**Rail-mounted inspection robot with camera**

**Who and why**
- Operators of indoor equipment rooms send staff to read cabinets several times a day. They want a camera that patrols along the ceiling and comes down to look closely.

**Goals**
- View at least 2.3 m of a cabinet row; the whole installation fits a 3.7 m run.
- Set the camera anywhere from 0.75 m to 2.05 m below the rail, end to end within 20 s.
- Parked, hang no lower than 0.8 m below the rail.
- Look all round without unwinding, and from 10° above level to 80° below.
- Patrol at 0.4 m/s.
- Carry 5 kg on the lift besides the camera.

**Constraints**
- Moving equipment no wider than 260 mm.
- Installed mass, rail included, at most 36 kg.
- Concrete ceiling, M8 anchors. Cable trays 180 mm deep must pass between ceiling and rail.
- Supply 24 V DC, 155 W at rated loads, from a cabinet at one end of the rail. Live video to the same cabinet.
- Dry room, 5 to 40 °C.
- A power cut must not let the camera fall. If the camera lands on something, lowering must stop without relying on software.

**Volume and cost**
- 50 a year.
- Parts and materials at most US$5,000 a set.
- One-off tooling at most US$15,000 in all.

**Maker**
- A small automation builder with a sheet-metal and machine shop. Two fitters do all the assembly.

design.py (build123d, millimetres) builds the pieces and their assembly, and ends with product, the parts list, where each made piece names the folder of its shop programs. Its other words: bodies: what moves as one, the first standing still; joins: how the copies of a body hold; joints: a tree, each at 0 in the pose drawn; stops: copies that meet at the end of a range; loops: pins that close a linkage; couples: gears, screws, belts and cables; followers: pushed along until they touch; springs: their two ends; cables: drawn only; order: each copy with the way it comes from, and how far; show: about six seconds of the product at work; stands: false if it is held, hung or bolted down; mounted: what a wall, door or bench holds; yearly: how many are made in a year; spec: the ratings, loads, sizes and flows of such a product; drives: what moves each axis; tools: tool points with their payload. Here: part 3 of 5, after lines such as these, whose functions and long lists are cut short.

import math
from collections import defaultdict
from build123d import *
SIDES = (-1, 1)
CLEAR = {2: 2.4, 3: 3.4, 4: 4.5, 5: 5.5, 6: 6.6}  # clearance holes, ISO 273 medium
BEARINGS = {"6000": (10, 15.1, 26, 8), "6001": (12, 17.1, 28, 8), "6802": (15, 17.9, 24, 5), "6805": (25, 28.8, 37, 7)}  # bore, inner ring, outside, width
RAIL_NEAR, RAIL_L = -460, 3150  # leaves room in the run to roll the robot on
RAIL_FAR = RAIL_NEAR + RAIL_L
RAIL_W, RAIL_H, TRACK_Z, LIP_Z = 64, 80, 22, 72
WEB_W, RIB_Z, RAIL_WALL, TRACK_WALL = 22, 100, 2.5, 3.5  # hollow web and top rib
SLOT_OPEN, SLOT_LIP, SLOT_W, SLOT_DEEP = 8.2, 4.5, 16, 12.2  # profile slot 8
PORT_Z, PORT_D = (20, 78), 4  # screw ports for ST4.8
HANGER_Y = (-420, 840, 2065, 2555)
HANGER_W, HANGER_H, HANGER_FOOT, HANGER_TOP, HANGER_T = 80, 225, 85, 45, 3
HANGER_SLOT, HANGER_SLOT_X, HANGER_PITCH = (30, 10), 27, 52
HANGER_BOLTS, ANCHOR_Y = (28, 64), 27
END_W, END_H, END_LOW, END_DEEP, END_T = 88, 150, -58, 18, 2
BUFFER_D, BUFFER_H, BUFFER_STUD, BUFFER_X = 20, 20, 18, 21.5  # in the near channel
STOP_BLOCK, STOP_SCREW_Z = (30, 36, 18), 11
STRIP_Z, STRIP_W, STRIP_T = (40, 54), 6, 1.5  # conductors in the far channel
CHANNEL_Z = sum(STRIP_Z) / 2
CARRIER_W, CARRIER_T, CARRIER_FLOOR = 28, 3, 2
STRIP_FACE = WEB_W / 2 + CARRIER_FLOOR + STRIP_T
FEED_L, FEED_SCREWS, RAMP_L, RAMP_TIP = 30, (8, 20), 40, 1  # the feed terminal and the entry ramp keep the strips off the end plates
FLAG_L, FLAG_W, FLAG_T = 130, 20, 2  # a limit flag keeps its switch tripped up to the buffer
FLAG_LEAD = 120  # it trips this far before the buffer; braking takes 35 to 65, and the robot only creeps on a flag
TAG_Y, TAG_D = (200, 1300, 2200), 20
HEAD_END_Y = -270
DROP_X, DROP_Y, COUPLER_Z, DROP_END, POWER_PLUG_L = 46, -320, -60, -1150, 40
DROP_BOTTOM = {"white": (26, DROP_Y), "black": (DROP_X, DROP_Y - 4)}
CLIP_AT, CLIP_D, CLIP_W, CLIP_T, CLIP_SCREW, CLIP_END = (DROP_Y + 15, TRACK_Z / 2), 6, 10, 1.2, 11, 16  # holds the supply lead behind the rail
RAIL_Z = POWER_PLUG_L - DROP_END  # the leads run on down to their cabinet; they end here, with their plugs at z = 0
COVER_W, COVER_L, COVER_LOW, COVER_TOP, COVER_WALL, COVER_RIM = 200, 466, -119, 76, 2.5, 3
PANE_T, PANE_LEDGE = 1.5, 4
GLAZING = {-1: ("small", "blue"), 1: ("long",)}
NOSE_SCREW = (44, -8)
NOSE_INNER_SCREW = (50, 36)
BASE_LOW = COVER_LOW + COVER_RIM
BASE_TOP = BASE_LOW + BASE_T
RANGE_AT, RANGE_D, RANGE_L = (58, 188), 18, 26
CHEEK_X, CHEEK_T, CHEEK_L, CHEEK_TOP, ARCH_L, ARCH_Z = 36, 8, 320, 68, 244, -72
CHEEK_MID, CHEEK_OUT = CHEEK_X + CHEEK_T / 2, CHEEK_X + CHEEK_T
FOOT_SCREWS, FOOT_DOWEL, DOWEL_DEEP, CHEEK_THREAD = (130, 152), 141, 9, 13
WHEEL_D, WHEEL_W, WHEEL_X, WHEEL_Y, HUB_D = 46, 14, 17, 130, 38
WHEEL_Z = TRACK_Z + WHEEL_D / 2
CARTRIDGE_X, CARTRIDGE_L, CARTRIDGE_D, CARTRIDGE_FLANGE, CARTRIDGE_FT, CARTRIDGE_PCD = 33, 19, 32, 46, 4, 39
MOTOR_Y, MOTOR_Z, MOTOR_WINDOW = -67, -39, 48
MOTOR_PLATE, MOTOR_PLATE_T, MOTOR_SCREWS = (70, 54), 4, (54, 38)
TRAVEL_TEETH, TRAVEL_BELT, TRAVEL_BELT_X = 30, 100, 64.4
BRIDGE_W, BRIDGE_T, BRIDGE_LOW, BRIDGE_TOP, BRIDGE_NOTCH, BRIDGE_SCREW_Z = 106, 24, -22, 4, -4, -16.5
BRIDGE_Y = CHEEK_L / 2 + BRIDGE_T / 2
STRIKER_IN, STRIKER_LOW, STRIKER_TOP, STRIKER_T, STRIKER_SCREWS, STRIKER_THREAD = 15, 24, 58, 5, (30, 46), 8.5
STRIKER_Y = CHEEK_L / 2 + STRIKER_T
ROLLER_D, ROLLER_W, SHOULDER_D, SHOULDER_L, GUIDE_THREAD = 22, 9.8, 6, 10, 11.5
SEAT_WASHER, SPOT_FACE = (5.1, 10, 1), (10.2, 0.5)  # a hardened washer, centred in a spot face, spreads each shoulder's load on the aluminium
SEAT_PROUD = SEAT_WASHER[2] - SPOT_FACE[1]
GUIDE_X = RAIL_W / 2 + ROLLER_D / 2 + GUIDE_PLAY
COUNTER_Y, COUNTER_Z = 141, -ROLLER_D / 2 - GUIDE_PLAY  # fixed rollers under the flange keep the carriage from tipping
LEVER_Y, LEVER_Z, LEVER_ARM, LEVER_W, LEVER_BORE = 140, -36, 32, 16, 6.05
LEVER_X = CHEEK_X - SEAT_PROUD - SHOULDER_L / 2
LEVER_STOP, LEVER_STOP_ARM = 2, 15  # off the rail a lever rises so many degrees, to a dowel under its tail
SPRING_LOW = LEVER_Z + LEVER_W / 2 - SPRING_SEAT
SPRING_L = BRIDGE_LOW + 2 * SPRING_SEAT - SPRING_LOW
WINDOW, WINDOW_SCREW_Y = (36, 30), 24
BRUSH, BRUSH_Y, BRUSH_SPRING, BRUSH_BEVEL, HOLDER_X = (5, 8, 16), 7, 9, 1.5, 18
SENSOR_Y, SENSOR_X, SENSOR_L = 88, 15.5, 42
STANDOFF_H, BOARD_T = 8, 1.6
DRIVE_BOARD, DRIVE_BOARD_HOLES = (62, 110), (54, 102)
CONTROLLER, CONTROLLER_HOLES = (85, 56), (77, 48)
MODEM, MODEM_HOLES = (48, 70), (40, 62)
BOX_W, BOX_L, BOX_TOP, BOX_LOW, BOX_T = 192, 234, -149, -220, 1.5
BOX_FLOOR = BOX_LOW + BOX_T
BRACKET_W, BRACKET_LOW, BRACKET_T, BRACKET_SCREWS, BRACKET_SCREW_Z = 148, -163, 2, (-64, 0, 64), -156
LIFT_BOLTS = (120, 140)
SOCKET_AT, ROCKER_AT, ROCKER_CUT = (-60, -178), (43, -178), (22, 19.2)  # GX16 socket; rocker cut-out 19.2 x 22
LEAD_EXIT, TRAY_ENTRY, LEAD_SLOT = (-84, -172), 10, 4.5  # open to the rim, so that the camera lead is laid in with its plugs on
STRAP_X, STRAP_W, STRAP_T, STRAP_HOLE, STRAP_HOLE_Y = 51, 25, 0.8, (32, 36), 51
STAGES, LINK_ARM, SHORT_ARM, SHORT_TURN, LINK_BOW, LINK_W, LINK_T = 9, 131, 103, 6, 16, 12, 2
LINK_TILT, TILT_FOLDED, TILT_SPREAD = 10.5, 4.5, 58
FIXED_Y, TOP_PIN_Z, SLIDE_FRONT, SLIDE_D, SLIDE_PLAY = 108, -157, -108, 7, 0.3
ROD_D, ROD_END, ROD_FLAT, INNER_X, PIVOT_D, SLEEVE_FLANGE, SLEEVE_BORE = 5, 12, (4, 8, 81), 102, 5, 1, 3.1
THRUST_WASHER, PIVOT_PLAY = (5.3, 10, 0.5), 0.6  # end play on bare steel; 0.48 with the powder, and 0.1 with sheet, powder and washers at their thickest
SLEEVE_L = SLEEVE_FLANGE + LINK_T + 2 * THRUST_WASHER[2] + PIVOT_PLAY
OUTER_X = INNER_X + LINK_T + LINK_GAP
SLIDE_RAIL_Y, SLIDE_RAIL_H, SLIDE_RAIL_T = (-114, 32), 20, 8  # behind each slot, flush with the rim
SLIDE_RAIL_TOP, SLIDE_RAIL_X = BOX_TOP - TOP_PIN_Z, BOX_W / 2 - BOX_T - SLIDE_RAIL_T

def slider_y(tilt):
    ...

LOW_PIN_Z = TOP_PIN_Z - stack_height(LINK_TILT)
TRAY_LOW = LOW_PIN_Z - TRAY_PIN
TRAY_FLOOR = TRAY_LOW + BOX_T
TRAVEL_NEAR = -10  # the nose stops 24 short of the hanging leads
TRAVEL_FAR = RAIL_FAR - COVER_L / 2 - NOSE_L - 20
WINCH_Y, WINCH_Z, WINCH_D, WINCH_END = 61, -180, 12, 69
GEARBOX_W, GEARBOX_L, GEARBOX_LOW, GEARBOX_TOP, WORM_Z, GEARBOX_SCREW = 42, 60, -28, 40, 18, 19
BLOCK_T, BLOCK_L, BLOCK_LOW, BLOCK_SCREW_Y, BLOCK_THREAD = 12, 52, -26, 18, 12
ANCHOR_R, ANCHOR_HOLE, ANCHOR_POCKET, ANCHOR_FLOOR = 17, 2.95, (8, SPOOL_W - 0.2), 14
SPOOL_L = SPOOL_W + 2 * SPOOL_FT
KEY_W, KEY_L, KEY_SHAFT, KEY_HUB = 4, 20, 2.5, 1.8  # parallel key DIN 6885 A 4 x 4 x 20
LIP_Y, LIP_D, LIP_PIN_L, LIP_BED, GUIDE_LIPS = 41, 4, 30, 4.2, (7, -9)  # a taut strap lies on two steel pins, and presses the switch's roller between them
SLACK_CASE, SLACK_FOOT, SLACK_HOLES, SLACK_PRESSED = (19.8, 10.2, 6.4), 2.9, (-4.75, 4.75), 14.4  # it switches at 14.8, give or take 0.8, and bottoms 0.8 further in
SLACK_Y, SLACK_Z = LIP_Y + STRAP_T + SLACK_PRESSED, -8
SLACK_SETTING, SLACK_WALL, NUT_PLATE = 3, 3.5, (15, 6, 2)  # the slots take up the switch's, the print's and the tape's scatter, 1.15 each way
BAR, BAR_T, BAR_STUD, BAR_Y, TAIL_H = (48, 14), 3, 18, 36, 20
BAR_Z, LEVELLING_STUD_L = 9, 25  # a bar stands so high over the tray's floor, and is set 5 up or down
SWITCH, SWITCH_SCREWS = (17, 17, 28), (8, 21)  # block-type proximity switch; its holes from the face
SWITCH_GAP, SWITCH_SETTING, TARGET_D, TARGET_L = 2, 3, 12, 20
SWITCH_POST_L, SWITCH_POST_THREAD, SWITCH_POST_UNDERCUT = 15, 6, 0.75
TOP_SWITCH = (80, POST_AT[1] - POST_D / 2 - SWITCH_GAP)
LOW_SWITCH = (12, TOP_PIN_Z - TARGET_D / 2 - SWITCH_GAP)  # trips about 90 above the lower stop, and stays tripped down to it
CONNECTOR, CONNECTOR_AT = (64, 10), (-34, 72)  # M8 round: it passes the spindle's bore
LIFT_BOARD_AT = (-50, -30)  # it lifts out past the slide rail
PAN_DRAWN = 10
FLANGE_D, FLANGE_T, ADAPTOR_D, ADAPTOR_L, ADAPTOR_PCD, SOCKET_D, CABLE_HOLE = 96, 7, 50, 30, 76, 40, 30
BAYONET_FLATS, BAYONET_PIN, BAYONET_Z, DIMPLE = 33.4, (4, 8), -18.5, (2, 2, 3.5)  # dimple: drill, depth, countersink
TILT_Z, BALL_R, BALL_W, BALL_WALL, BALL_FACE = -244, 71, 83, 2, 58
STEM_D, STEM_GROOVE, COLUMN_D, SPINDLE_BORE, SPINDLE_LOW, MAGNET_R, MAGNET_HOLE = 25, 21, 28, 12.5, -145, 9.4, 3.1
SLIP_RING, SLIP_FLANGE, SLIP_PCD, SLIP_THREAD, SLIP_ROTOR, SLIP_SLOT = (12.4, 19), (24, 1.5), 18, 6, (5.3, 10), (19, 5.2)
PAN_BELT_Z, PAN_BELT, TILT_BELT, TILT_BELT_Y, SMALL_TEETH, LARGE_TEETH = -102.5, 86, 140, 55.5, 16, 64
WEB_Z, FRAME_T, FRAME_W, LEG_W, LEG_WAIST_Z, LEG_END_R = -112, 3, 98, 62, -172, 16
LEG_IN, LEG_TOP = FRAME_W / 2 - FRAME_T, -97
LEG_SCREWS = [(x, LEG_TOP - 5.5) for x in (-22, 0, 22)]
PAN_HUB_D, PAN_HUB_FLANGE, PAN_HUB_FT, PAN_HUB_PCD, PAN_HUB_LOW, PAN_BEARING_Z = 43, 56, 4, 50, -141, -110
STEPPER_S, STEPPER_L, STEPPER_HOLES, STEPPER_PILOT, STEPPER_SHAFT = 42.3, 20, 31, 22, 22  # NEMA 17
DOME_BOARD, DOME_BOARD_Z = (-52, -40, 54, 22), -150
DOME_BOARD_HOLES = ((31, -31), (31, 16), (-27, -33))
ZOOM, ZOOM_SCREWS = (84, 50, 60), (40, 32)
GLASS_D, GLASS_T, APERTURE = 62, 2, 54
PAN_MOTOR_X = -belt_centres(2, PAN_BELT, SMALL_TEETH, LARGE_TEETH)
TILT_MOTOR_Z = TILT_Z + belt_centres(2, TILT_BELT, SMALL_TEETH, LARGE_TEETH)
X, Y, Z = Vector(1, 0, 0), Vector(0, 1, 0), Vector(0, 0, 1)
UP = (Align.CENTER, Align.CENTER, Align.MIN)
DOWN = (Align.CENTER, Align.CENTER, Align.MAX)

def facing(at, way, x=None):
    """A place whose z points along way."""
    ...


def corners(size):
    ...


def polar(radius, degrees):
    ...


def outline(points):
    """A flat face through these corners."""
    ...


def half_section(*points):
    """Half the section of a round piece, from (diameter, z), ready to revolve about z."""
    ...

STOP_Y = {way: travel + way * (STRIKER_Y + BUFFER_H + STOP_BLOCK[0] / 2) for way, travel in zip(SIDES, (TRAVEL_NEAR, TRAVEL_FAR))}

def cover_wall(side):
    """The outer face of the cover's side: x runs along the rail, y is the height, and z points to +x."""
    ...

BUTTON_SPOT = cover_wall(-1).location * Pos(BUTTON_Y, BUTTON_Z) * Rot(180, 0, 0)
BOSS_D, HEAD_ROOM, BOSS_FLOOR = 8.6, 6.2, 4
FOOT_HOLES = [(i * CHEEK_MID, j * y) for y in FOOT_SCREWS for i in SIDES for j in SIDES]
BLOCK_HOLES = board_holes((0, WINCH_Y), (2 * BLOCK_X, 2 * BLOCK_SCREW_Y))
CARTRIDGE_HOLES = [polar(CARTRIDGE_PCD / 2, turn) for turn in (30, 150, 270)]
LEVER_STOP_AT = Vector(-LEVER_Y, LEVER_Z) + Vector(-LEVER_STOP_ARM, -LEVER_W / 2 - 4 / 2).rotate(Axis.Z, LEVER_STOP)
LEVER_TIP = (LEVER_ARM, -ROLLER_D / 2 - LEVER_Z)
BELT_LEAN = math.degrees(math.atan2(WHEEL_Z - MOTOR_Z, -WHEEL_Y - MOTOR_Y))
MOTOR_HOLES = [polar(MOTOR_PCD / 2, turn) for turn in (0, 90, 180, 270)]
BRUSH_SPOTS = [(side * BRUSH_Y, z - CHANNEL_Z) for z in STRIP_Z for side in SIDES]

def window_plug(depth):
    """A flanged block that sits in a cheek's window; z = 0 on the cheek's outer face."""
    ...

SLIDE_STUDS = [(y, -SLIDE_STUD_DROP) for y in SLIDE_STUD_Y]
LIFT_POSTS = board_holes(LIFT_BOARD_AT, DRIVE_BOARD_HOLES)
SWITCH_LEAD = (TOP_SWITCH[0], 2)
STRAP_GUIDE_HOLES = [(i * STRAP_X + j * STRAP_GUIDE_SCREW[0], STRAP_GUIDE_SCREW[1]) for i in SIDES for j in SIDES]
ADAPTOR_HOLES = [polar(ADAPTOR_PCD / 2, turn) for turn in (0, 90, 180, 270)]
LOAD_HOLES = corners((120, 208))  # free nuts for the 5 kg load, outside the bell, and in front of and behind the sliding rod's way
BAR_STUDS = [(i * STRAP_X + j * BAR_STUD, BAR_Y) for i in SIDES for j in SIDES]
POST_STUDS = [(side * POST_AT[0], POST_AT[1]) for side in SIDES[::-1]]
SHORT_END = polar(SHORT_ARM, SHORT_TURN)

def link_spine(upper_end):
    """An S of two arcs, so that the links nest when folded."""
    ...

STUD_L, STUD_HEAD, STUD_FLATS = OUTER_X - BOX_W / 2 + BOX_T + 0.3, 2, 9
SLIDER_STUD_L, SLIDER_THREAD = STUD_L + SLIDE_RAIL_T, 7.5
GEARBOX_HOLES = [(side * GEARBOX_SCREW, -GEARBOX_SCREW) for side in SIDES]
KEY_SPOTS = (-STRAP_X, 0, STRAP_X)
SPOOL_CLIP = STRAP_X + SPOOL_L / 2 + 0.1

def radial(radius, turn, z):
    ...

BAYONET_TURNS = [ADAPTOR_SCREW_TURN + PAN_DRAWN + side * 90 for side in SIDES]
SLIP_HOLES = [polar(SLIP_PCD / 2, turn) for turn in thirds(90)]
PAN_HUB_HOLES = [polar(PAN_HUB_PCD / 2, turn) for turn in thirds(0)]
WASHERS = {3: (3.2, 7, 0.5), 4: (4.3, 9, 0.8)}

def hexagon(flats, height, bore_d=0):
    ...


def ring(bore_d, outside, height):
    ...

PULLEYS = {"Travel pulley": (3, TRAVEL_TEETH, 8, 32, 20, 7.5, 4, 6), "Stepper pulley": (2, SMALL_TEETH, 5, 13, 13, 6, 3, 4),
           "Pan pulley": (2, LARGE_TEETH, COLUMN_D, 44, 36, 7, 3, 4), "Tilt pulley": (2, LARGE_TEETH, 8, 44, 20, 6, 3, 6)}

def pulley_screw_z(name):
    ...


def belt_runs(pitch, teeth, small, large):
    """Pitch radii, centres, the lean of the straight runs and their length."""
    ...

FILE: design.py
def make_strap_tail():
    """The strap's lower end, sewn to a loop round the bar."""
    half, top, seam = BAR[1] / 2 + 0.1, STRAP_T + BAR_T, TAIL_H - 6
    outside = [(half + STRAP_T, 0), (half + STRAP_T, top + 0.3), (STRAP_T, seam), (STRAP_T, TAIL_H)]
    with BuildPart() as tail:
        with BuildSketch(Plane.YZ):
            add(outline(outside + [(-y, z) for y, z in outside[::-1]]))
            add(outline([(half, STRAP_T), (half, top), (0, seam - 0.3), (-half, top), (-half, STRAP_T)]), mode=Mode.SUBTRACT)
        extrude(amount=STRAP_W / 2, both=True)
    return tail.part


# Bought electric parts


def block(size, corner=1):
    with BuildPart() as part:
        Box(*size, align=UP)
        fillet(part.edges().filter_by(Axis.Z), corner)
    return part.part


FEED = (40, CARRIER_W, STOP_BLOCK[2])


def make_feed_terminal():
    """It is screwed to the web, z = 0, and its lugs are soldered to the ends of both strips."""
    with BuildPart() as terminal:
        add(block(FEED))
        with Locations((FEED_L - FEED[0] / 2, 0, 0)):
            Box(FEED[0], CARRIER_W, STRIP_FACE - WEB_W / 2, align=(Align.MIN, Align.CENTER, Align.MIN), mode=Mode.SUBTRACT)
        with Locations(*[(back - FEED[0] / 2, 0) for back in FEED_SCREWS]):
            Hole(5 / 2)
    return terminal.part


HEAD_END, HEAD_END_BOLT = (40, 64, 22), 42


def make_head_end():
    with BuildPart() as modem:
        add(block(HEAD_END, 3))
        add(block((WEB_W, 2 * HEAD_END_BOLT + 16, HANGER_T), 3))
        with Locations(*[(0, side * HEAD_END_BOLT) for side in SIDES]):
            Hole(CLEAR[6] / 2)
    return modem.part


COUPLER, RJ45, LATCH_W, LATCH_BARB = (17, 17, 36), (11.8, 8.2, 12), 6, 0.5


def make_coupler():
    with BuildPart() as coupler:
        Box(*COUPLER)
        fillet(coupler.edges(), 2)
        with Locations(*[facing((0, 0, side * COUPLER[2] / 2), side * Z) for side in SIDES]):
            Box(*RJ45, align=DOWN, mode=Mode.SUBTRACT)
            with Locations((0, RJ45[1] / 2, -2)):
                Box(LATCH_W + 0.2, 2 * LATCH_BARB + 0.4, 3.2, align=DOWN, mode=Mode.SUBTRACT)
    return coupler.part


def make_network_plug():
    """z = 0 is the mouth of the coupler."""
    with BuildPart() as plug:
        width, top, length = RJ45[0], RJ45[1] / 2, RJ45[2]
        Box(*RJ45, align=DOWN)
        with Locations((0, top, 0)):
            Box(width, 3.6, length, align=DOWN, mode=Mode.SUBTRACT)
        latch = outline([(top - 2, -length), (top, -length), (top, -5), (top + LATCH_BARB, -2), (top, -2), (top, -0.5), (top - 0.8, -0.5),
                         (top - 0.8, 1.5 - length), (top - 2, 1.5 - length)])
        extrude(Plane.YZ * latch, amount=LATCH_W / 2, both=True)
        with BuildSketch():
            RectangleRounded(*RJ45[:2], 2)
        with BuildSketch(Plane.XY.offset(18)):
            RectangleRounded(7, 7, 3)
        loft()
    return plug.part


def make_power_plug():
    with BuildPart() as plug:
        revolve(half_section((0, 0), (17, 0), (17, 3), (19, 3), (19, 14), (16, 14), (16, 28), (9, POWER_PLUG_L), (0, POWER_PLUG_L)), Axis.Z)
    return plug.part


def make_dome_connector():
    length, d = CONNECTOR
    with BuildPart() as pair:
        add(block((20, 14, d / 2 + 1)))
        with Locations(facing((0, 0, d / 2 + 1), X)):
            Cylinder(d / 2, length)
    return pair.part


def make_disc(d, height):
    with BuildPart() as disc:
        Cylinder(d / 2, height, align=UP)
        chamfer(disc.edges().filter_by(GeomType.CIRCLE), 0.2)
    return disc.part


def make_tag_reader():
    return window_plug(CHEEK_OUT - HOLDER_X)


def make_brush():
    """Its braid lets it stand 2.5 beyond the strips' face, and no more; the bevels lead it onto the entry ramp."""
    with BuildPart() as brush:
        Box(BRUSH[1], BRUSH[0], BRUSH[2], align=UP)
        chamfer(brush.edges().filter_by(Axis.Y).group_by(Axis.Z)[0], BRUSH_BEVEL)
    return brush.part


def make_brush_spring():
    return ring(3.4, 4.4, BRUSH_SPRING)


def make_brush_cap():
    with BuildPart() as cap:
        add(block((BRUSH[1], BRUSH[0], 1), 0.4))
        Cylinder(3 / 2, 11, align=UP)  # terminal
    return cap.part


def make_barrel_switch():
    return make_disc(8, SENSOR_L)


def make_block_switch():
    """It senses along +z from z = 0, and is screwed on by its +x face."""
    with BuildPart() as switch:
        Box(*SWITCH, align=DOWN)
        chamfer(switch.edges().group_by(Axis.Z)[-1], 1)
        with Locations(*[facing((SWITCH[0] / 2, 0, -back), X) for back in SWITCH_SCREWS]):
            Hole(3 / 2, 8)
    return switch.part


def make_slack_switch():
    """z = 0 is a broad side, midway between its holes; the lever lies at +y."""
    length, height, thick = SLACK_CASE
    with BuildPart() as switch:
        with Locations((0, height / 2 - SLACK_FOOT)):
            Box(length, height, thick, align=UP)
        with Locations(*[(x, 0) for x in SLACK_HOLES]):
            Hole(2.35 / 2)
        with Locations(*[(x, -SLACK_FOOT, thick / 2) for x in (-8, 0.8, 8)]):
            Box(0.5, 6.4, 3.2, align=(Align.CENTER, Align.MAX, Align.CENTER))
    return switch.part


def make_slack_lever():
    top, roller = SLACK_CASE[1] - SLACK_FOOT, (7.2, SLACK_PRESSED - 2.4)
    with BuildPart() as lever:
        with BuildSketch(Plane.XY.offset(SLACK_CASE[2] / 2)):
            add(outline([(-9.2, top), (-8, top), (8.2, top + 1.3), (8.2, roller[1]), (6.2, roller[1]), (6.2, top + 1.5), (-9.2, top + 0.5)]))
            with Locations(roller):
                Circle(2.4)
        extrude(amount=1.8, both=True)
    return lever.part


def make_range_sensor():
    """z = 0 is the panel's front; it looks along +z."""
    with BuildPart() as sensor:
        revolve(half_section((0, 0.6), (RANGE_D - 4, 0.6), (RANGE_D - 4, 1), (RANGE_D + 3, 1), (RANGE_D + 4, 0), (RANGE_D, 0), (RANGE_D, -RANGE_L), (0, -RANGE_L)), Axis.Z)
    return sensor.part


def make_range_sensor_nut():
    return hexagon(22, 4, RANGE_D)


def module(size, holes, parts):
    """A bought board with its larger parts: (x, y, length, width, height)."""
    with BuildPart() as board:
        add(block((*size, BOARD_T), 3))
        with Locations(*corners(holes)):
            Hole(3.2 / 2)
        for x, y, *box in parts:
            with Locations((x, y, BOARD_T)):
                Box(*box, align=UP)
    return board.part


def make_controller():
    return module(CONTROLLER, CONTROLLER_HOLES, ((0, 0, 28, 28, 10), (20, 17, 16, 21, 13.5), (-20, -22, 21, 9, 10), (14, -23, 26, 6, 7), (-26, 12, 12, 12, 6)))


def make_modem():
    return module(MODEM, MODEM_HOLES, ((0, -24, 16, 21, 13.5), (0, 2, 14, 14, 2), (-4, 20, 18, 12, 12), (18, 14, 8, 11, 10)))

def make_stop_button():
    """12 mm panel button; z = 0 is the panel's front."""
    with BuildPart() as button:
        revolve(half_section((0, 1), (8, 1), (8, 1.5), (13, 1.5), (14, 0.8), (14, 0), (12, 0), (12, -12), (10, -12), (10, -18), (0, -18)), Axis.Z)
        with Locations(*[(side * 2.5, 0, -18) for side in SIDES]):
            Box(0.5, 2.8, 5, align=DOWN)
    return button.part


def make_stop_button_nut():
    return hexagon(14, 3, 12)


def make_rocker_housing():
    with BuildPart() as housing:
        add(block((24, 21, 2)))
        Box(ROCKER_CUT[0] - 0.3, ROCKER_CUT[1] - 0.3, 12.5, align=DOWN)
        for side in SIDES:  # snap wedges
            edge = ROCKER_CUT[1] / 2
            extrude(Plane.YZ * outline([(side * (edge - 0.2), -BOX_T), (side * (edge + 0.5), -BOX_T), (side * (edge - 0.2), -8)]), amount=5, both=True)
        with Locations((0, 0, -2)):
            Box(20, 16.6, 4, align=UP, mode=Mode.SUBTRACT)
        with Locations(*[(x, y, -12.5) for x, y in corners((11, 7))]):
            Box(4.8, 0.8, 7.5, align=DOWN)
    return housing.part


def make_rocker():
    with BuildPart() as rocker:
        extrude(Plane.YZ * outline([(-8.2, -2), (8.2, -2), (8.2, 2.2), (0, 2.4), (-8.2, 5.2)]), amount=9.9, both=True)
    return rocker.part


def make_panel_socket():
    """GX16; z = 0 is the panel's back."""
    with BuildPart() as socket:
        revolve(half_section((0, 1), (13.2, 1), (13.2, 11.5), (16, 11.5), (16, 0), (19, 0), (19, -2.5), (16, -2.5), (16, -7.5), (9, -7.5), (9, -12), (0, -12)), Axis.Z)
    return socket.part


def make_panel_socket_nut():
    return hexagon(18, 2, 16)


PLUG_END = 40


def make_lead_plug():
    with BuildPart() as plug:
        revolve(half_section((0, 1), (12.9, 1), (12.9, 11.5), (16, 11.5), (16, 4.5), (19, 4.5), (19, 15), (17, 15), (17, 27), (11, 33), (11, PLUG_END), (0, PLUG_END)), Axis.Z)
        with Locations((0, 0, 34)):
            Box(17, 5, 5, align=UP)  # cable clamp
    return plug.part


def make_slip_ring():
    with BuildPart() as stator:
        Cylinder(SLIP_RING[0] / 2, SLIP_RING[1], align=UP)
        Cylinder(SLIP_FLANGE[0] / 2, SLIP_FLANGE[1], align=DOWN)
        with Locations(*SLIP_HOLES):
            Hole(2.2 / 2)
        with Locations((0, 0, 15)):
            Hole(SLIP_ROTOR[0] / 2 + 0.05, 15 + SLIP_FLANGE[1])
    return stator.part


def make_slip_ring_rotor():
    with BuildPart() as rotor:
        with Locations((0, 0, 15)):
            Cylinder(SLIP_ROTOR[0] / 2, 15 + SLIP_ROTOR[1], align=DOWN)
    return rotor.part


ZOOM_FRONT = BALL_FACE - 2 * GLASS_T - 2


def make_zoom_block():
    """About the tilt axis, looking along x."""
    with BuildPart() as zoom:
        with Locations((ZOOM_FRONT - 12, 0, 0)):
            Box(ZOOM[0] - 12, *ZOOM[1:], align=(Align.MAX, Align.CENTER, Align.CENTER))
        fillet(zoom.edges().filter_by(Axis.X), 3)
        with Locations(facing((ZOOM_FRONT, 0, 0), X)):
            Cylinder(23, 12, align=DOWN)
            Hole(19, 2)
        with Locations(*[facing((x, y, -ZOOM[2] / 2), -Z) for x, y in corners(ZOOM_SCREWS)]):
            Hole(3 / 2, 5)
    return zoom.part


# Where each copy goes, on which body, and at which step

WORLD = Pos(0, 0, RAIL_Z)
DOME = Pos(0, 0, TRAY_LOW) * Rot(0, 0, PAN_DRAWN)
BALL = DOME * Pos(0, 0, TILT_Z)
SPOTS, BODIES = defaultdict(list), defaultdict(list, rail=[])
JOINS, JOINTS, STOPS, LOOPS, COUPLES, FOLLOWERS, SPRINGS = [], [], [], [], [], [], []


def numbers(vector):
    return [round(v, 6) + 0.0 for v in Vector(vector)]


def point(*at):
    return numbers(Vector(*at) + WORLD.position)


def heading(spot, way=Z):
    return numbers((spot * Pos(way)).position - spot.position)


def copies(name, piece):
    return [spot * piece for spot in SPOTS[name]]


def place(name, body, spot):
    SPOTS[name].append(WORLD * spot)
    BODIES[body].append(f"{name}-{len(SPOTS[name])}")
    return BODIES[body][-1]


def fit(steps, name, body, spots, travel=30, way=Z, join=None):
    """Places copies of a piece; each comes in along way, in its own coordinates."""
    batches, placed = defaultdict(list), []
    for spot in spots:
        placed.append(place(name, body, spot))
        batches[tuple(heading(spot, way))].append(placed[-1])
    steps += [{"put": batch, "from": list(source), "travel": travel} for source, batch in batches.items()]
    JOINS.extend([copy, *join] for copy in placed if join)
    return placed


def fit_unit(steps, spot, parts, travel=30, way=Z):
    """The parts of a bought unit, (name, body) or (name, body, place in the unit), in one step."""
    placed = [place(name, body, spot * (shift[0] if shift else Pos())) for name, body, *shift in parts]
    steps.append({"put": placed, "from": heading(spot, way), "travel": travel})
    return placed


def fit_group(steps, name, group, way, travel, **more):
    steps += [{"group": name, "steps": group}, {"put": [f"@{name}"], "from": numbers(way), "travel": travel, **more}]


def fit_bearing(steps, size, spot, housing, shaft, way=Z):
    """housing and shaft are (body, copy); the outer ring is pressed in."""
    outer, inner = fit_unit(steps, spot, [(f"Bearing {size} outer ring", housing[0]), (f"Bearing {size} inner ring", shaft[0])], 20, way)
    JOINS.extend([[outer, housing[1], "press"], [inner, shaft[1], "press"]])


def fit_pulley(steps, name, body, spot, flat=0.0, travel=30, way=Z):
    _, _, bore_d, _, _, _, screw, length = PULLEYS[name]
    [pulley] = fit(steps, name, body, [spot], travel, way)
    fit(steps, f"Set screw M{screw}x{length}", body, [spot * radial(bore_d / 2 + length - drop, turn, pulley_screw_z(name)) for turn, drop in ((0, flat), (90, 0))], 10)
    return pulley


def belt_seats(frame, pitch, teeth, small, large):
    """The places of both pulleys, turned so that their grooves take the belt's teeth."""
    _, r2, centres, lean, run = belt_runs(pitch, teeth, small, large)
    top = 90 - math.degrees(lean)
    return frame * Rot(0, 0, top + 180 / small), frame * Pos(centres, 0) * Rot(0, 0, top + math.degrees((run - pitch / 2) / r2))


def fit_belt(steps, name, body, frame, follows, drive, pulleys):
    belt = place(name, body, frame)
    steps.append({"put": [belt], "in_place": "wound"})
    COUPLES.append({"follows": follows, "drive": drive, "between": pulleys, "belt": belt})


def hinge(name, on, spot, **more):
    JOINTS.append({"name": name, "type": "hinge", "on": on, "moves": more.pop("moves", name), "at": point(spot.position), "axis": heading(spot), **more})


def on_side(side, x, y, z):
    """A place on the left or right that faces outward, with its own y upward."""
    return facing((side * x, y, z), side * X, side * Y)


def pattern(spot, points, z=0.0):
    return [spot * Pos(x, y, z) for x, y in points]


FLIP, DRIVEN_WHEEL = Rot(180, 0, 0), "wheel 3"


def fit_stop(steps, way):
    spot, stop = on_side(-1, WEB_W / 2, STOP_Y[way], CHANNEL_Z), []
    fit(stop, "Stop block", "rail", [spot])
    fit(stop, "Buffer", "rail", [facing((-BUFFER_X, STOP_Y[way] - way * STOP_BLOCK[0] / 2, CHANNEL_Z), -way * Y)])
    fit_group(steps, f"stop {way + 2}", stop, -X, 30)
    fit(steps, "Tapping screw 4.8x25", "rail", pattern(spot, [(0, side * STOP_SCREW_Z) for side in SIDES], STOP_BLOCK[2]))


CLIP_SPOT = facing((RAIL_W / 2, *CLIP_AT), X, -Y)


def hang_rail():
    steps, web, far = [], WEB_W / 2, RAIL_FAR - RAMP_L
    [rail] = fit(steps, "Rail", "rail", [facing((0, RAIL_FAR, 0), -Y)])
    # Carrier and strips are bonded with elastic acrylic transfer tape, which lets the PVC grow with heat
    [carrier] = fit(steps, "Conductor carrier", "rail", [facing((web, far, CHANNEL_Z), -Y)], way=X, join=(rail, "glue"))
    strips = fit(steps, "Conductor strip", "rail", [facing((STRIP_FACE - STRIP_T / 2, far, z), -Y) for z in STRIP_Z], way=X, join=(carrier, "glue"))
    fit(steps, "Entry ramp", "rail", [facing((web, RAIL_FAR, CHANNEL_Z), -Y)], way=X, join=(rail, "glue"))
    [feed] = fit(steps, "Feed terminal", "rail", [on_side(1, web, RAIL_NEAR + FEED[0] / 2, CHANNEL_Z)])
    JOINS.extend([feed, strip, "solder"] for strip in strips)
    fit(steps, "Tapping screw 4.8x25", "rail", [on_side(1, web + FEED[2], RAIL_NEAR + back, CHANNEL_Z) for back in FEED_SCREWS])
    fit(steps, "Cable clip", "rail", [CLIP_SPOT])
    fit(steps, "Tapping screw 4.8x19", "rail", [CLIP_SPOT * Pos(CLIP_SCREW, 0, 2 * CLIP_T)])
    fit_stop(steps, -1)
    reach = SENSOR_Y + FLAG_L / 2
    fit(steps, "Limit flag", "rail", [on_side(-1, web, y, CHANNEL_Z) for y in (TRAVEL_NEAR + FLAG_LEAD - reach, TRAVEL_FAR - FLAG_LEAD + reach)], join=(rail, "glue"))
    fit(steps, "Position tag", "rail", [on_side(-1, web, y, CHANNEL_Z) for y in TAG_Y], join=(rail, "glue"))
    bolts = [y + along for y in HANGER_Y for along in HANGER_BOLTS] + [HEAD_END_Y + side * HEAD_END_BOLT for side in SIDES]
    fit(steps, "Slot nut", "rail", [Pos(0, y, RIB_Z - SLOT_LIP) * Rot(0, 0, 90) for y in bolts], RAIL_L, X)
    fit(steps, "Hanger", "rail", [facing((0, y, RIB_Z), Y, Z) for y in HANGER_Y], way=X)
    fit(steps, "Head-end modem", "rail", [Pos(0, HEAD_END_Y, RIB_Z)])
    fit(steps, "Cap screw M6x14", "rail", [Pos(0, y, RIB_Z + HANGER_T) for y in bolts])
    fit(steps, "Anchor bolt", "rail", [facing((side * HANGER_SLOT_X, y + ANCHOR_Y, RIB_Z + HANGER_H - HANGER_T), -Z) for y in HANGER_Y for side in SIDES], 40)
    return steps


def close_rail(steps):
    fit_stop(steps, 1)
    for way, y in ((Y, RAIL_NEAR - END_T), (-Y, RAIL_FAR + END_T)):
        end = facing((0, y, 0), way, Z.cross(way))
        fit(steps, "End plate", "rail", [end], way=-Z)
        fit(steps, "Tapping screw 4.8x19", "rail", [end * Pos(0, z) * FLIP for z in PORT_Z])
    drop = Pos(-DROP_X, DROP_Y, COUPLER_Z)
    [coupler] = fit(steps, "Network coupler", "coupler", [drop], 60, -X)
    for name, side in (("Blue network plug", 1), ("White network plug", -1)):
        fit(steps, name, "coupler", [drop * facing((0, 0, side * COUPLER[2] / 2), side * Z)], 14, join=(coupler, "snap"))
    fit(steps, "White network plug", "rail", [Pos(*DROP_BOTTOM["white"], DROP_END - 18)])
    fit(steps, "Power plug", "rail", [Pos(*DROP_BOTTOM["black"], DROP_END - POWER_PLUG_L)])
    JOINTS.append({"name": "coupler", "type": "ball", "on": "rail", "moves": "coupler", "at": point(drop.position), "axis": [0, 0, 1], "slack": True, "range": [-30, 30]})


def rolls_on_rail(joint, copy, d):
    """d is the rolling diameter, negative if the joint turns back as the carriage runs toward +y."""
    drive, ratio = ("travel", 360 / (math.pi * d)) if joint == DRIVEN_WHEEL else (DRIVEN_WHEEL, -WHEEL_D / d)
    COUPLES.append({"follows": joint, "drive": drive, "ratio": round(ratio, 4), "between": [copy, "Rail-1"], "friction": True, "planet": True})


def fit_wheel(steps, side, y, number):
    body, spot = f"wheel {number}", on_side(side, CARTRIDGE_X, y, WHEEL_Z)
    driven = body == DRIVEN_WHEEL
    hub = (WHEEL_SEAT * Pos(0, 0, TRAVEL_BELT_X - WHEEL_X) * FLIP) if driven else on_side(side, WHEEL_X, y, WHEEL_Z)
    wheel, housing, width = [], [], BEARINGS["6000"][3]
    [axle] = fit(wheel, "Drive axle" if driven else "Idler axle", body, [hub])
    [tread] = fit(wheel, "Tread", body, [hub], way=-Z, join=(axle, "overmould"))
    [cartridge] = fit(housing, "Cartridge", "carriage", [spot])
    fit_bearing(housing, "6000", spot, ("carriage", cartridge), (body, axle), -Z)
    fit(housing, "Wheel spacer", body, [spot * Pos(0, 0, width)])
    fit_bearing(housing, "6000", spot * Pos(0, 0, CARTRIDGE_L - width), ("carriage", cartridge), (body, axle))
    fit_group(steps, f"cartridge {number}", housing, side * X, 30)
    fit(steps, "Cap screw M3x10", "carriage", pattern(spot, CARTRIDGE_HOLES, CHEEK_OUT + CARTRIDGE_FT - CARTRIDGE_X))
    fit_group(steps, body, wheel, -side * X, 70)
    fit(steps, "Circlip 10", body, [spot * Pos(0, 0, CARTRIDGE_L)], 20, Y)
    hinge(body, "carriage", spot)
    rolls_on_rail(body, tread, -side * WHEEL_D)


TRAVEL_BELT_FRAME = facing((TRAVEL_BELT_X, MOTOR_Y, MOTOR_Z), X, (0, *polar(1, BELT_LEAN)))
MOTOR_SEAT, WHEEL_SEAT = belt_seats(TRAVEL_BELT_FRAME, 3, TRAVEL_BELT, TRAVEL_TEETH, TRAVEL_TEETH)
WHEEL_SEAT *= FLIP


def fit_travel_drive(steps):
    face, motor = on_side(1, CHEEK_OUT, MOTOR_Y, MOTOR_Z), []
    fit_unit(motor, face, [("Travel motor", "carriage"), ("Travel motor shaft", "travel rotor", face.inverse() * MOTOR_SEAT * Pos(0, 0, CHEEK_OUT - TRAVEL_BELT_X))])
    fit(motor, "Motor plate", "carriage", [face])
    fit(motor, "Cap screw M4x10", "carriage", pattern(face, MOTOR_HOLES, MOTOR_PLATE_T))
    small = fit_pulley(motor, "Travel pulley", "travel rotor", MOTOR_SEAT, 1)
    fit_group(steps, "travel motor", motor, X, 150)
    fit(steps, "Washer M4", "carriage", pattern(face, corners(MOTOR_SCREWS), MOTOR_PLATE_T))
    fit(steps, "Cap screw M4x12", "carriage", pattern(face, corners(MOTOR_SCREWS), MOTOR_PLATE_T + WASHERS[4][2]))
    large = fit_pulley(steps, "Travel pulley", DRIVEN_WHEEL, WHEEL_SEAT, 1, way=-Z)
    hinge("travel rotor", "carriage", face)
    fit_belt(steps, "Travel belt", "carriage", TRAVEL_BELT_FRAME, "travel rotor", DRIVEN_WHEEL, [small, large])


def fit_seat(steps, on, face):
    """The washer in a spot face; returns where the shoulder seats. Its screw is tightened to 3 N m."""
    fit(steps, "Seat washer", on, [face * Pos(0, 0, -SPOT_FACE[1])], 10)
    return face * Pos(0, 0, SEAT_PROUD)


def fit_roller(steps, name, on, face):
    """A roller on a shoulder screw that stands on face."""
    spot = fit_seat(steps, on, face)
    [roller] = fit(steps, "Roller", name, [spot * Pos(0, 0, (SHOULDER_L - ROLLER_W) / 2)], 15)
    fit(steps, "Shoulder screw", on, [spot], 22)
    hinge(name, on, spot)
    return roller


def build_cheek(side):
    steps, window = [], on_side(side, CHEEK_OUT, 0, CHANNEL_Z)
    [cheek] = fit(steps, "Cheek", "carriage", [on_side(side, CHEEK_X, 0, 0)])
    fit(steps, "Dowel 4x12", "carriage", [facing((side * CHEEK_MID, j * FOOT_DOWEL, BASE_TOP + 8), -Z) for j in SIDES], join=(cheek, "press"))
    for k, y in enumerate((-WHEEL_Y, WHEEL_Y)):
        fit_wheel(steps, side, y, side + k + 2)
    hand = "left" if side < 0 else "right"
    for way, end in ((-1, "front"), (1, "rear")):
        fit_roller(steps, f"{end} {hand} counter roller", "carriage", on_side(side, CHEEK_X, way * COUNTER_Y, COUNTER_Z) * FLIP)
    fit(steps, "Dowel 4x16", "carriage", [on_side(side, CHEEK_OUT - 16, LEVER_STOP_AT.X, LEVER_STOP_AT.Y)], join=(cheek, "press"))
    # Both levers press beside the driven axle, and trail as the robot is rolled on
    lever, pivot = f"{hand} lever", on_side(1, side * LEVER_X - ROLLER_W / 2, -LEVER_Y, LEVER_Z)
    shoulder = fit_seat(steps, "carriage", on_side(side, CHEEK_X, -LEVER_Y, LEVER_Z) * FLIP)
    fit(steps, "Pressure lever", lever, [pivot], way=-side * Z)
    fit(steps, "Shoulder screw", "carriage", [shoulder])
    hinge(lever, "carriage", pivot, range=[-3, LEVER_STOP])
    roller = fit_roller(steps, f"{hand} pressure roller", lever, on_side(side, LEVER_X - ROLLER_W / 2, LEVER_TIP[0] - LEVER_Y, LEVER_TIP[1] + LEVER_Z) * FLIP)
    FOLLOWERS.append({"joint": lever, "between": [roller, "Rail-1"], "toward": 1})
    rolls_on_rail(f"{hand} pressure roller", roller, -side * ROLLER_D)
    seat = Vector(side * LEVER_X, -BRIDGE_Y, SPRING_LOW)
    [spring] = fit(steps, "Pressure spring", "carriage", [Pos(seat)])
    SPRINGS.append({"copy": spring, "from": [lever, point(seat)], "to": ["carriage", point(seat + SPRING_L * Z)]})
    if side > 0:
        [holder] = fit(steps, "Brush holder", "carriage", [window], 40)
        for spot in pattern(window, BRUSH_SPOTS, STRIP_FACE - CHEEK_OUT):
            parts = [("Brush", "carriage"), ("Brush spring", "carriage", Pos(0, 0, BRUSH[2])), ("Brush cap", "carriage", Pos(0, 0, BRUSH[2] + BRUSH_SPRING))]
            JOINS.append([fit_unit(steps, spot, parts, 40, -Z)[-1], holder, "glue"])
    else:
        fit(steps, "Tag reader", "carriage", [window], 40)
        for j in SIDES:
            fit(steps, "Travel limit switch", "carriage", [on_side(side, SENSOR_X, j * SENSOR_Y, CHANNEL_Z)], 50)
            fit(steps, "Thin nut M8x1", "carriage", [on_side(side, CHEEK_OUT, j * SENSOR_Y, CHANNEL_Z), on_side(side, CHEEK_X, j * SENSOR_Y, CHANNEL_Z) * FLIP])
    fit(steps, "Cap screw M3x10", "carriage", pattern(window, [(j * WINDOW_SCREW_Y, 0) for j in SIDES], 3))
    return steps


def fit_running_gear(steps):
    """The base plate's dowel holes and slots set the cheeks, and the cheeks the bridges."""
    for side, hand in ((-1, "left"), (1, "right")):
        fit_group(steps, f"{hand} cheek", build_cheek(side), Z, 200)
    fit(steps, "Countersunk screw M4x16", "carriage", [facing((x, y, BASE_LOW), -Z) for x, y in FOOT_HOLES], 20)
    for way, end in ((-1, "front"), (1, "rear")):
        spot = facing((0, way * CHEEK_L / 2, 0), way * Y, -way * X)
        fit(steps, "Bridge", "carriage", [spot], 100, Y)
        fit(steps, "Cap screw M4x35", "carriage", pattern(spot, [(side * CHEEK_MID, BRIDGE_SCREW_Z) for side in SIDES], BRIDGE_T), 45)
        for side, hand in ((-1, "left"), (1, "right")):
            fit_roller(steps, f"{end} {hand} guide roller", "carriage", Pos(side * GUIDE_X, way * BRIDGE_Y, BRIDGE_TOP))
        fit(steps, "Striker", "carriage", [facing((0, way * (STRIKER_Y - STRIKER_T / 2), 0), -Y)], way=-way * Z)
        fit(steps, "Cap screw M4x12", "carriage", [facing((-CHEEK_MID, way * STRIKER_Y, z), way * Y) for z in STRIKER_SCREWS])
    fit_travel_drive(steps)


def build_cover(name, way):
    steps = []
    [cover] = fit(steps, name, "carriage", [Pos()])
    fit(steps, "Nose", "carriage", [facing((0, way * COVER_L / 2, 0), way * Y, -way * X)])
    for (x, z), seat in ((NOSE_SCREW, BOSS_FLOOR), (NOSE_INNER_SCREW, -COVER_WALL)):
        fit(steps, "Tapping screw 2.9x13", "carriage", [facing((side * x, way * (COVER_L / 2 + seat), z), way * seat * Y) for side in SIDES], 45)
    for kind in GLAZING[way]:
        for side in SIDES:
            fit(steps, f"{kind.title()} pane", "carriage", [cover_wall(side).location * Pos(0, 0, -PANE_T * (side > 0))], way=side * Z, join=(cover, "glue"))
    if way < 0:
        fit(steps, "Stop button", "carriage", [BUTTON_SPOT])
        fit(steps, "Stop button nut", "carriage", [BUTTON_SPOT * Pos(0, 0, -COVER_WALL) * FLIP])
    return steps


def build_winch():
    steps, axis = [], on_side(1, 0, WINCH_Y, WINCH_Z)
    shaft_steps = []
    fit_unit(steps, axis, [("Winch motor", "carriage"), ("Winch motor hub", "winch")])
    keys = [axis * facing((WINCH_D / 2 - KEY_SHAFT, 0, z), X, Z) for z in KEY_SPOTS]
    [shaft] = fit(shaft_steps, "Winch shaft", "winch", [axis])
    fit(shaft_steps, "Key", "winch", keys[1:2])
    fit_group(steps, "winch shaft", shaft_steps, X, 100)
    for side, key in zip(SIDES, keys[::2]):
        spot, housing, reel = on_side(side, GEARBOX_W / 2, WINCH_Y, WINCH_Z), [], []
        [plummer] = fit(housing, "Winch block", "carriage", [spot])
        fit_bearing(housing, "6001", spot * Pos(0, 0, BLOCK_T - BEARINGS["6001"][3]), ("carriage", plummer), ("winch", shaft))
        fit_group(steps, f"winch block {side + 2}", housing, side * X, 60)
        fit(steps, "Button screw M4x20", "carriage", pattern(spot, GEARBOX_HOLES, BLOCK_T))
        fit(steps, "Key", "winch", [key])
        face = facing((side * (STRAP_X + SPOOL_L / 2), WINCH_Y, WINCH_Z), -side * X)
        [spool] = fit(reel, "Spool", "winch", [face])
        coil = place("Strap coil", "winch", face * Pos(0, 0, (SPOOL_L - STRAP_W) / 2))
        reel.append({"put": [coil], "in_place": "wound"})
        JOINS.append([coil, spool, "linked"])
        fit(reel, "Grooved pin", "winch", [face * Pos(-ANCHOR_R, 0)], 40, -Z, (spool, "press"))
        fit_group(steps, f"spool {side + 2}", reel, side * X, 45)
        fit(steps, "Circlip 12", "winch", [on_side(side, SPOOL_CLIP, WINCH_Y, WINCH_Z)], 20, Y)
    hinge("winch", "carriage", axis)
    top = []
    [bracket] = fit(top, "Lift bracket", "carriage", [facing((0, 0, BASE_LOW), -Z, -X)])
    fit(top, "Clinch nut M6", "carriage", [facing((x, y, BASE_LOW - BRACKET_T), -Z) for x, y in corners(LIFT_BOLTS)], join=(bracket, "press"))
    fit_group(steps, "lift bracket", top, Z, 60)
    fit(steps, "Cap screw M5x12", "carriage", pattern(Pos(), BLOCK_HOLES, BASE_LOW))
    return steps


def fit_slide_rails(steps, body, pan, z):
    """Inside the side walls of the box or the tray, each on two flush studs."""
    def studs(x):
        return [on_side(side, x, y, z + drop) * FLIP for side in SIDES for y, drop in SLIDE_STUDS]

    fit(steps, "Rail stud", body, studs(BOX_W / 2), 20, -Z, (pan, "press"))
    for side in SIDES:
        fit(steps, "Slide rail", body, [on_side(1, side * SLIDE_RAIL_X - SLIDE_RAIL_T * (side < 0), 0, z)], 15, -side * Z)
    fit(steps, "Locknut M3", body, studs(SLIDE_RAIL_X), 8)


def fit_wall_pins(steps, frame, rod_y, outer, stud, stud_y, z):
    """In the box or the tray: the inner frame's rod on its bushes, and a stud for each outer link."""
    [rod] = fit(steps, "Cross rod", frame, [on_side(1, 0, rod_y, z)], 220)
    fit(steps, "Slider bush", frame, [on_side(side, INNER_X, rod_y, z) * FLIP for side in SIDES], way=-Z, join=(rod, "press"))
    for side in SIDES:
        fit(steps, stud, outer_body(side, outer), [on_side(side, OUTER_X, stud_y, z) * FLIP], 22)


def fit_board(steps, name, at, holes, z):
    fit(steps, name, "carriage", [Pos(*at, z)], 90)
    fit(steps, "Button screw M3x6", "carriage", pattern(Pos(*at), corners(holes), z + BOARD_T))


TOP_SWITCH_SPOT = facing((*TOP_SWITCH, BOX_LOW - SWITCH[0] / 2), Y, Z)
LOW_SWITCH_SPOT = Pos(BOX_W / 2 - BOX_T - SWITCH_POST_L - SWITCH[0] / 2, *LOW_SWITCH)  # on posts, so that it doesn't see the slide rail
SOCKET_SPOT = facing((SOCKET_AT[0], BOX_T - BOX_L / 2, SOCKET_AT[1]), -Y)
ROCKER_SPOT = facing((ROCKER_AT[0], -BOX_L / 2, ROCKER_AT[1]), -Y)


def slack_spot(side):
    return facing((side * STRAP_X - SLACK_CASE[2] / 2, SLACK_Y, BOX_LOW + SLACK_Z), X, Z)


def build_lift_box():
    steps = []
    [box] = fit(steps, "Lift box", "carriage", [Pos(0, 0, BOX_LOW)])
    fit(steps, "Clinch nut M4", "carriage", [facing((x, j * (BOX_L / 2 - BOX_T), BRACKET_SCREW_Z), -j * Y) for x in BRACKET_SCREWS for j in SIDES], join=(box, "press"))
    fit(steps, "Clinch standoff", "carriage", pattern(Pos(), LIFT_POSTS, BOX_LOW), way=-Z, join=(box, "press"))
    fit_slide_rails(steps, "carriage", box, TOP_PIN_Z)
    for side in SIDES:
        guide, spot = [], slack_spot(side)
        [holder] = fit(guide, "Strap guide", "carriage", [Pos(side * STRAP_X, 0, BOX_LOW)])
        fit(guide, "Dowel 4x30", "carriage", [facing((side * STRAP_X - LIP_PIN_L / 2, LIP_Y - LIP_D / 2, BOX_LOW + z), X) for z in GUIDE_LIPS], 40, join=(holder, "glue"))
        fit(guide, "Switch nut plate", "carriage", [spot * Pos(0, 0, SLACK_CASE[2] + SLACK_WALL)], 20, X)
        # With the tray hanging, the switch is slid in until it clicks, then 0.4 further, and clamped
        fit_unit(guide, spot, [("Slack switch", "carriage"), ("Slack switch lever", "carriage")], 20, -Y)
        fit(guide, "Cap screw M2x12", "carriage", [spot * Pos(x, 0) * FLIP for x in SLACK_HOLES])
        fit_group(steps, f"strap guide {side + 2}", guide, -Z, 30)
    fit(steps, "Tapping screw 2.9x13", "carriage", pattern(Pos(), STRAP_GUIDE_HOLES, BOX_FLOOR))
    fit_board(steps, "Drive board", LIFT_BOARD_AT, DRIVE_BOARD_HOLES, BOX_LOW + STANDOFF_H)
    low, inserts = [], [facing((SWITCH[0] / 2, 0, -back), X) for back in SWITCH_SCREWS]
    fit(steps, "Lift limit switch", "carriage", [TOP_SWITCH_SPOT], way=-X)
    fit(steps, "Button screw M3x8", "carriage", [TOP_SWITCH_SPOT * insert * Pos(0, 0, BOX_T) for insert in inserts])
    fit(low, "Lift limit switch", "carriage", [LOW_SWITCH_SPOT])
    fit(low, "Switch post", "carriage", [LOW_SWITCH_SPOT * insert for insert in inserts])
    fit_group(steps, "lower limit switch", low, -X, 30)
    fit(steps, "Button screw M3x6", "carriage", [LOW_SWITCH_SPOT * insert * Pos(0, 0, SWITCH_POST_L + BOX_T) for insert in inserts])
    fit(steps, "Grommet", "carriage", [Pos(*SWITCH_LEAD, BOX_FLOOR), facing((LEAD_EXIT[0], BOX_L / 2, LEAD_EXIT[1]), Y)], 12)
    fit(steps, "Panel socket", "carriage", [SOCKET_SPOT], 20, -Z)
    fit(steps, "Panel socket nut", "carriage", [SOCKET_SPOT * Pos(0, 0, BOX_T)])
    JOINS.append([fit_unit(steps, ROCKER_SPOT, [("Rocker housing", "carriage"), ("Rocker", "carriage")])[0], box, "snap"])
    fit_wall_pins(steps, "inner 1", FIXED_Y, 1, "Slider stud", slider_y(LINK_TILT), TOP_PIN_Z)
    head = on_side(1, OUTER_X - SLIDER_STUD_L - STUD_HEAD, slider_y(LINK_TILT), TOP_PIN_Z) * FLIP
    fit(steps, "Switch target", outer_body(1, 1), [head], 15)
    fit(steps, "Cap screw M3x25", outer_body(1, 1), [head * Pos(0, 0, TARGET_L)], 27)
    fit_group(steps, "winch", build_winch(), Z, 110)
    fit(steps, "Button screw M4x6", "carriage", [facing((x, j * (BOX_L / 2 + BRACKET_T), BRACKET_SCREW_Z), j * Y) for x in BRACKET_SCREWS for j in SIDES])
    return steps


def build_tray():
    steps, top = [], Pos(0, 0, TRAY_FLOOR)
    [tray] = fit(steps, "Tray", "tray", [Pos(0, 0, TRAY_LOW)])
    fit(steps, "Clinch nut M6", "tray", pattern(top, ADAPTOR_HOLES + LOAD_HOLES), join=(tray, "press"))
    fit(steps, "Clinch stud", "tray", pattern(top, POST_STUDS, -BOX_T), way=-Z, join=(tray, "press"))
    fit(steps, "Levelling stud", "tray", pattern(top, BAR_STUDS, -BOX_T), way=-Z, join=(tray, "press"))
    fit_slide_rails(steps, "tray", tray, LOW_PIN_Z)
    fit(steps, "Nut M4", "tray", [spot * FLIP for spot in pattern(top, BAR_STUDS, BAR_Z)], way=-Z)
    for side in SIDES:
        end, spot = [], top * Pos(side * STRAP_X, BAR_Y, BAR_Z - STRAP_T)
        [tail] = fit(end, "Strap tail", "tray", [spot])
        fit(end, "Strap bar", "tray", [spot * Pos(0, 0, STRAP_T)], 50, X, (tail, "linked"))
        fit_group(steps, f"strap end {side + 2}", end, Z, 30)
    fit(steps, "Locknut M4", "tray", pattern(top, BAR_STUDS, BAR_Z + BAR_T))
    fit(steps, "Stop post", "tray", pattern(top, POST_STUDS))
    fit(steps, "Dome connector", "tray", pattern(top, [CONNECTOR_AT]), join=(tray, "glue"))
    fit(steps, "Grommet", "tray", [facing((LEAD_EXIT[0], BOX_L / 2, TRAY_LOW + TRAY_ENTRY), Y)], 12)
    socket, under = [], Pos(0, 0, TRAY_LOW)
    [adaptor] = fit(socket, "Adaptor", "tray", [under])
    fit(socket, "Dowel 4x8", "tray", [under * radial(ADAPTOR_D / 2 - BAYONET_PIN[1], turn, BAYONET_Z) for turn in BAYONET_TURNS], join=(adaptor, "press"))
    fit_group(steps, "adaptor", socket, -Z, 30)
    fit(steps, "Countersunk screw M6x14", "tray", [facing((x, y, TRAY_LOW - FLANGE_T), -Z) for x, y in ADAPTOR_HOLES])
    fit_wall_pins(steps, f"inner {STAGES}", slider_y(LINK_TILT), STAGES, "Link stud", FIXED_Y, LOW_PIN_Z)
    return steps


HALF_RUN, HALF_RISE = polar(LINK_ARM, LINK_TILT)
CROSSING_Y = (FIXED_Y + slider_y(LINK_TILT)) / 2


def crossing(stage):
    return CROSSING_Y, TOP_PIN_Z - polar(SHORT_ARM, LINK_TILT + SHORT_TURN)[1] - 2 * HALF_RISE * (stage - 1)


def knuckle(stage, way):
    """The pin under a stage, at the front (-1) or the rear (1)."""
    return CROSSING_Y + way * HALF_RUN, crossing(stage)[1] - HALF_RISE


def outer_body(side, stage):
    return f"{'left' if side < 0 else 'right'} outer {stage}"


def link_spot(x, stage, way):
    """A link whose upper end lies to the rear (1) or the front (-1); the last stage has its short arm down."""
    run, rise = polar(1, LINK_TILT)
    return facing((x, *crossing(stage)), way * X, (0, way * run, rise)) * Rot(0, 0, 180 * (stage == STAGES))


def link_kind(stage):
    return "end link" if stage in (1, STAGES) else "link"

def frame_pins(stage):
    """Where the outer links turn on an inner frame."""
    return [crossing(stage)] + [knuckle(stage - 1, 1)] * (stage > 1) + [knuckle(stage, -1)] * (stage < STAGES)


def on_pins(stage, out):
    """Places on all those pins, so far out from the inner links."""
    return [on_side(side, INNER_X + LINK_T + out, *at) for at in frame_pins(stage) for side in SIDES]


def saddle_seats(stage):
    """Two on a link, in its own coordinates."""
    arcs = link_spine(SHORT_END if stage in (1, STAGES) else (LINK_ARM, 0))
    return [facing(arc @ 0.5 + LINK_T / 2 * Z, Z, arc % 0.5) for arc in arcs]


def lead_link(stage, way):
    """The near inner (1) or outer (-1) link, with z toward its free face."""
    return link_spot(-LINK_T / 2 - (INNER_X if way > 0 else OUTER_X), stage, way)


def fit_frame(steps, stage):
    """Two inner links, each with its crossing stud, on the ends of their rods."""
    frame = f"inner {stage}"
    for side in SIDES:
        group = []
        [link] = fit(group, f"Inner {link_kind(stage)}", frame, [link_spot(side * (INNER_X + LINK_T / 2), stage, 1)])
        fit(group, "Crossing stud", frame, [on_side(side, INNER_X, *crossing(stage))], 15, -Z, (link, "press"))
        if stage == 1:
            fit(group, "Pivot screw", frame, [on_side(side, INNER_X, *knuckle(1, -1)) * FLIP], 15)
        if side < 0 and stage % 2:
            fit(group, "Lead saddle", frame, [lead_link(stage, 1) * seat for seat in saddle_seats(stage)[:1 if stage == STAGES else 2]], 10, join=(link, "glue"))
        fit_group(steps, f"{frame} link {side + 2}", group, side * X, 20)
        if side < 0 and stage > 1:
            fit(steps, "Cross rod", frame, [on_side(1, 0, *at) for at in frame_pins(stage)[1:]], 20)
    fit(steps, "Pivot sleeve", frame, on_pins(stage, 0), 12)
    fit(steps, "Thrust washer", frame, on_pins(stage, SLEEVE_FLANGE), 12)
    if stage in (1, STAGES):
        at = (FIXED_Y, TOP_PIN_Z) if stage == 1 else (slider_y(LINK_TILT), LOW_PIN_Z)
        fit(steps, "Locknut M3", frame, [on_side(side, INNER_X + LINK_T, *at) for side in SIDES], 15)


def fit_scissors(steps):
    """The inner frames are stacked in a comb fixture; the outer links then slide onto their sleeves from both sides."""
    def pin_loop(first, second, side, at, **more):
        LOOPS.append({"between": [first, second], "at": point(side * OUTER_X, *at), "axis": [1, 0, 0], **more})

    slot, slider = {"type": "slot", "along": [0, 1, 0]}, slider_y(LINK_TILT)
    fit_frame(steps, 1)
    for stage in range(2, STAGES + 1):
        group = build_tray() if stage == STAGES else []
        fit_frame(group, stage)
        fit_group(steps, f"frame {stage}", group, -Z, 180)
    for stage in range(1, STAGES + 1):
        frame = f"inner {stage}"
        if stage == 1:
            hinge(frame, "carriage", on_side(1, 0, FIXED_Y, TOP_PIN_Z))
        else:
            hinge(frame, outer_body(-1, stage - 1), on_side(1, -OUTER_X, *knuckle(stage - 1, 1)))
            pin_loop(outer_body(1, stage - 1), frame, 1, knuckle(stage - 1, 1))
        for side in SIDES:
            outer = outer_body(side, stage)
            [link] = fit(steps, f"Outer {link_kind(stage)}", outer, [link_spot(side * (OUTER_X + LINK_T / 2), stage, -1)], 20, -side * Z)
            hinge(outer, frame, on_side(1, side * OUTER_X, *crossing(stage)))
            if side < 0 and (stage % 2 == 0 or stage == STAGES):
                fit(steps, "Lead saddle", outer, [lead_link(stage, -1) * seat for seat in saddle_seats(stage)[stage == STAGES:]], 10, join=(link, "glue"))
            if stage == 1:
                pin_loop("carriage", outer, side, (slider, TOP_PIN_Z), **slot)
            else:
                pin_loop(f"inner {stage - 1}", outer, side, knuckle(stage - 1, -1))
            if stage in (1, STAGES):
                fit(steps, "Button screw M3x8", outer, [on_side(side, OUTER_X + LINK_T, *((slider, TOP_PIN_Z) if stage == 1 else (FIXED_Y, LOW_PIN_Z)))], 15)
    for stage in range(1, STAGES + 1):
        fit(steps, "Thrust washer", f"inner {stage}", on_pins(stage, SLEEVE_L - THRUST_WASHER[2]), 12)
        fit(steps, "Locknut M3", f"inner {stage}", on_pins(stage, SLEEVE_L), 15)
    for side in SIDES:
        pin_loop("tray", outer_body(side, STAGES), side, (FIXED_Y, LOW_PIN_Z))
    pin_loop("tray", f"inner {STAGES}", -BOX_W / 2 / OUTER_X, (slider, LOW_PIN_Z), **slot)


PAN_BELT_FRAME = DOME * facing((PAN_MOTOR_X, 0, PAN_BELT_Z), -Z)
TILT_BELT_FRAME = DOME * facing((0, TILT_BELT_Y, TILT_MOTOR_Z), -Y, -Z)
PAN_SEATS = belt_seats(PAN_BELT_FRAME, 2, PAN_BELT, SMALL_TEETH, LARGE_TEETH)
TILT_SEATS = belt_seats(TILT_BELT_FRAME, 2, TILT_BELT, SMALL_TEETH, LARGE_TEETH)
PAN_MOTOR_SPOT = DOME * Pos(PAN_MOTOR_X, 0, WEB_Z - FRAME_T)
TILT_MOTOR_SPOT = DOME * facing((0, LEG_IN, TILT_MOTOR_Z), Y)
DOME_BOARD_SPOT = DOME * Pos(0, 0, DOME_BOARD_Z) * FLIP


def fit_stepper(steps, rotor, face, seat):
    turn = Rot((face.inverse() * seat * FLIP).orientation)
    fit_unit(steps, face, [("Stepper", "pan"), ("Stepper shaft", rotor, turn)], 26, -Z)
    fit(steps, "Button screw M3x6", "pan", pattern(face, corners((STEPPER_HOLES, STEPPER_HOLES)), FRAME_T))
    hinge(rotor, "pan", face)
    return fit_pulley(steps, "Stepper pulley", rotor, seat, 0.5, way=-Z)


def build_pan_unit():
    steps, housing, post = [], [], []
    legs = [DOME * facing((0, side * LEG_IN, 0), side * Y, -side * X) for side in SIDES]
    fit(steps, "Pan plate", "pan", [DOME])
    fit(steps, "Pan leg", "pan", legs)
    fit(steps, "Countersunk screw M3x8", "pan", [spot for leg in legs for spot in pattern(leg, LEG_SCREWS, FRAME_T)])
    tilt_pulley = fit_stepper(steps, "tilt rotor", TILT_MOTOR_SPOT, TILT_SEATS[0])
    [spindle] = fit(post, "Spindle", "tray", [DOME])
    fit(post, "Magnet 3x6", "tray", [DOME * Pos(0, -MAGNET_R, SPINDLE_LOW)], way=-Z, join=(spindle, "glue"))
    fixed = fit_pulley(post, "Pan pulley", "tray", PAN_SEATS[1], travel=60)
    [hub] = fit(housing, "Pan hub", "pan", [DOME])
    width = BEARINGS["6805"][3]
    fit_bearing(housing, "6805", DOME * Pos(0, 0, PAN_HUB_LOW), ("pan", hub), ("tray", spindle), -Z)
    fit(housing, "Pan spacer", "tray", [DOME * Pos(0, 0, PAN_HUB_LOW + width)])
    fit_bearing(housing, "6805", DOME * Pos(0, 0, PAN_BEARING_Z - width), ("pan", hub), ("tray", spindle))
    fit_group(steps, "pan hub", housing, Z, 40)
    fit(steps, "Button screw M3x6", "pan", [DOME * facing((x, y, WEB_Z - FRAME_T), -Z) for x, y in PAN_HUB_HOLES])
    small = fit_stepper(steps, "pan rotor", PAN_MOTOR_SPOT, PAN_SEATS[0])
    fit(steps, "Pillar", "pan", pattern(DOME, DOME_BOARD_HOLES, DOME_BOARD_Z), way=-Z)
    fit(steps, "Button screw M3x6", "pan", pattern(DOME, DOME_BOARD_HOLES, WEB_Z))
    fit_group(steps, "spindle", post, Z, 50)
    fit(steps, "Circlip 25", "tray", [DOME * Pos(0, 0, PAN_HUB_LOW) * FLIP], 20, Y)
    fit_belt(steps, "Pan belt", "pan", PAN_BELT_FRAME, "pan rotor", "pan", [small, fixed])
    _, rotor = fit_unit(steps, DOME * Pos(0, 0, SPINDLE_LOW), [("Slip ring", "tray"), ("Slip ring rotor", "pan")], way=-Z)
    fit(steps, "Cap screw M2x6", "tray", [DOME * facing((x, y, SPINDLE_LOW - SLIP_FLANGE[1]), -Z) for x, y in SLIP_HOLES])
    fit(steps, "Dome board", "pan", [DOME_BOARD_SPOT])
    fit(steps, "Grommet", "pan", [DOME * Pos(0, 0, DOME_BOARD_Z)], 12, -Z, (rotor, "press"))
    fit(steps, "Button screw M3x6", "pan", [DOME * facing((x, y, DOME_BOARD_Z - BOARD_T), -Z) for x, y in DOME_BOARD_HOLES])
    hinge("pan", "tray", DOME)
    return steps, tilt_pulley
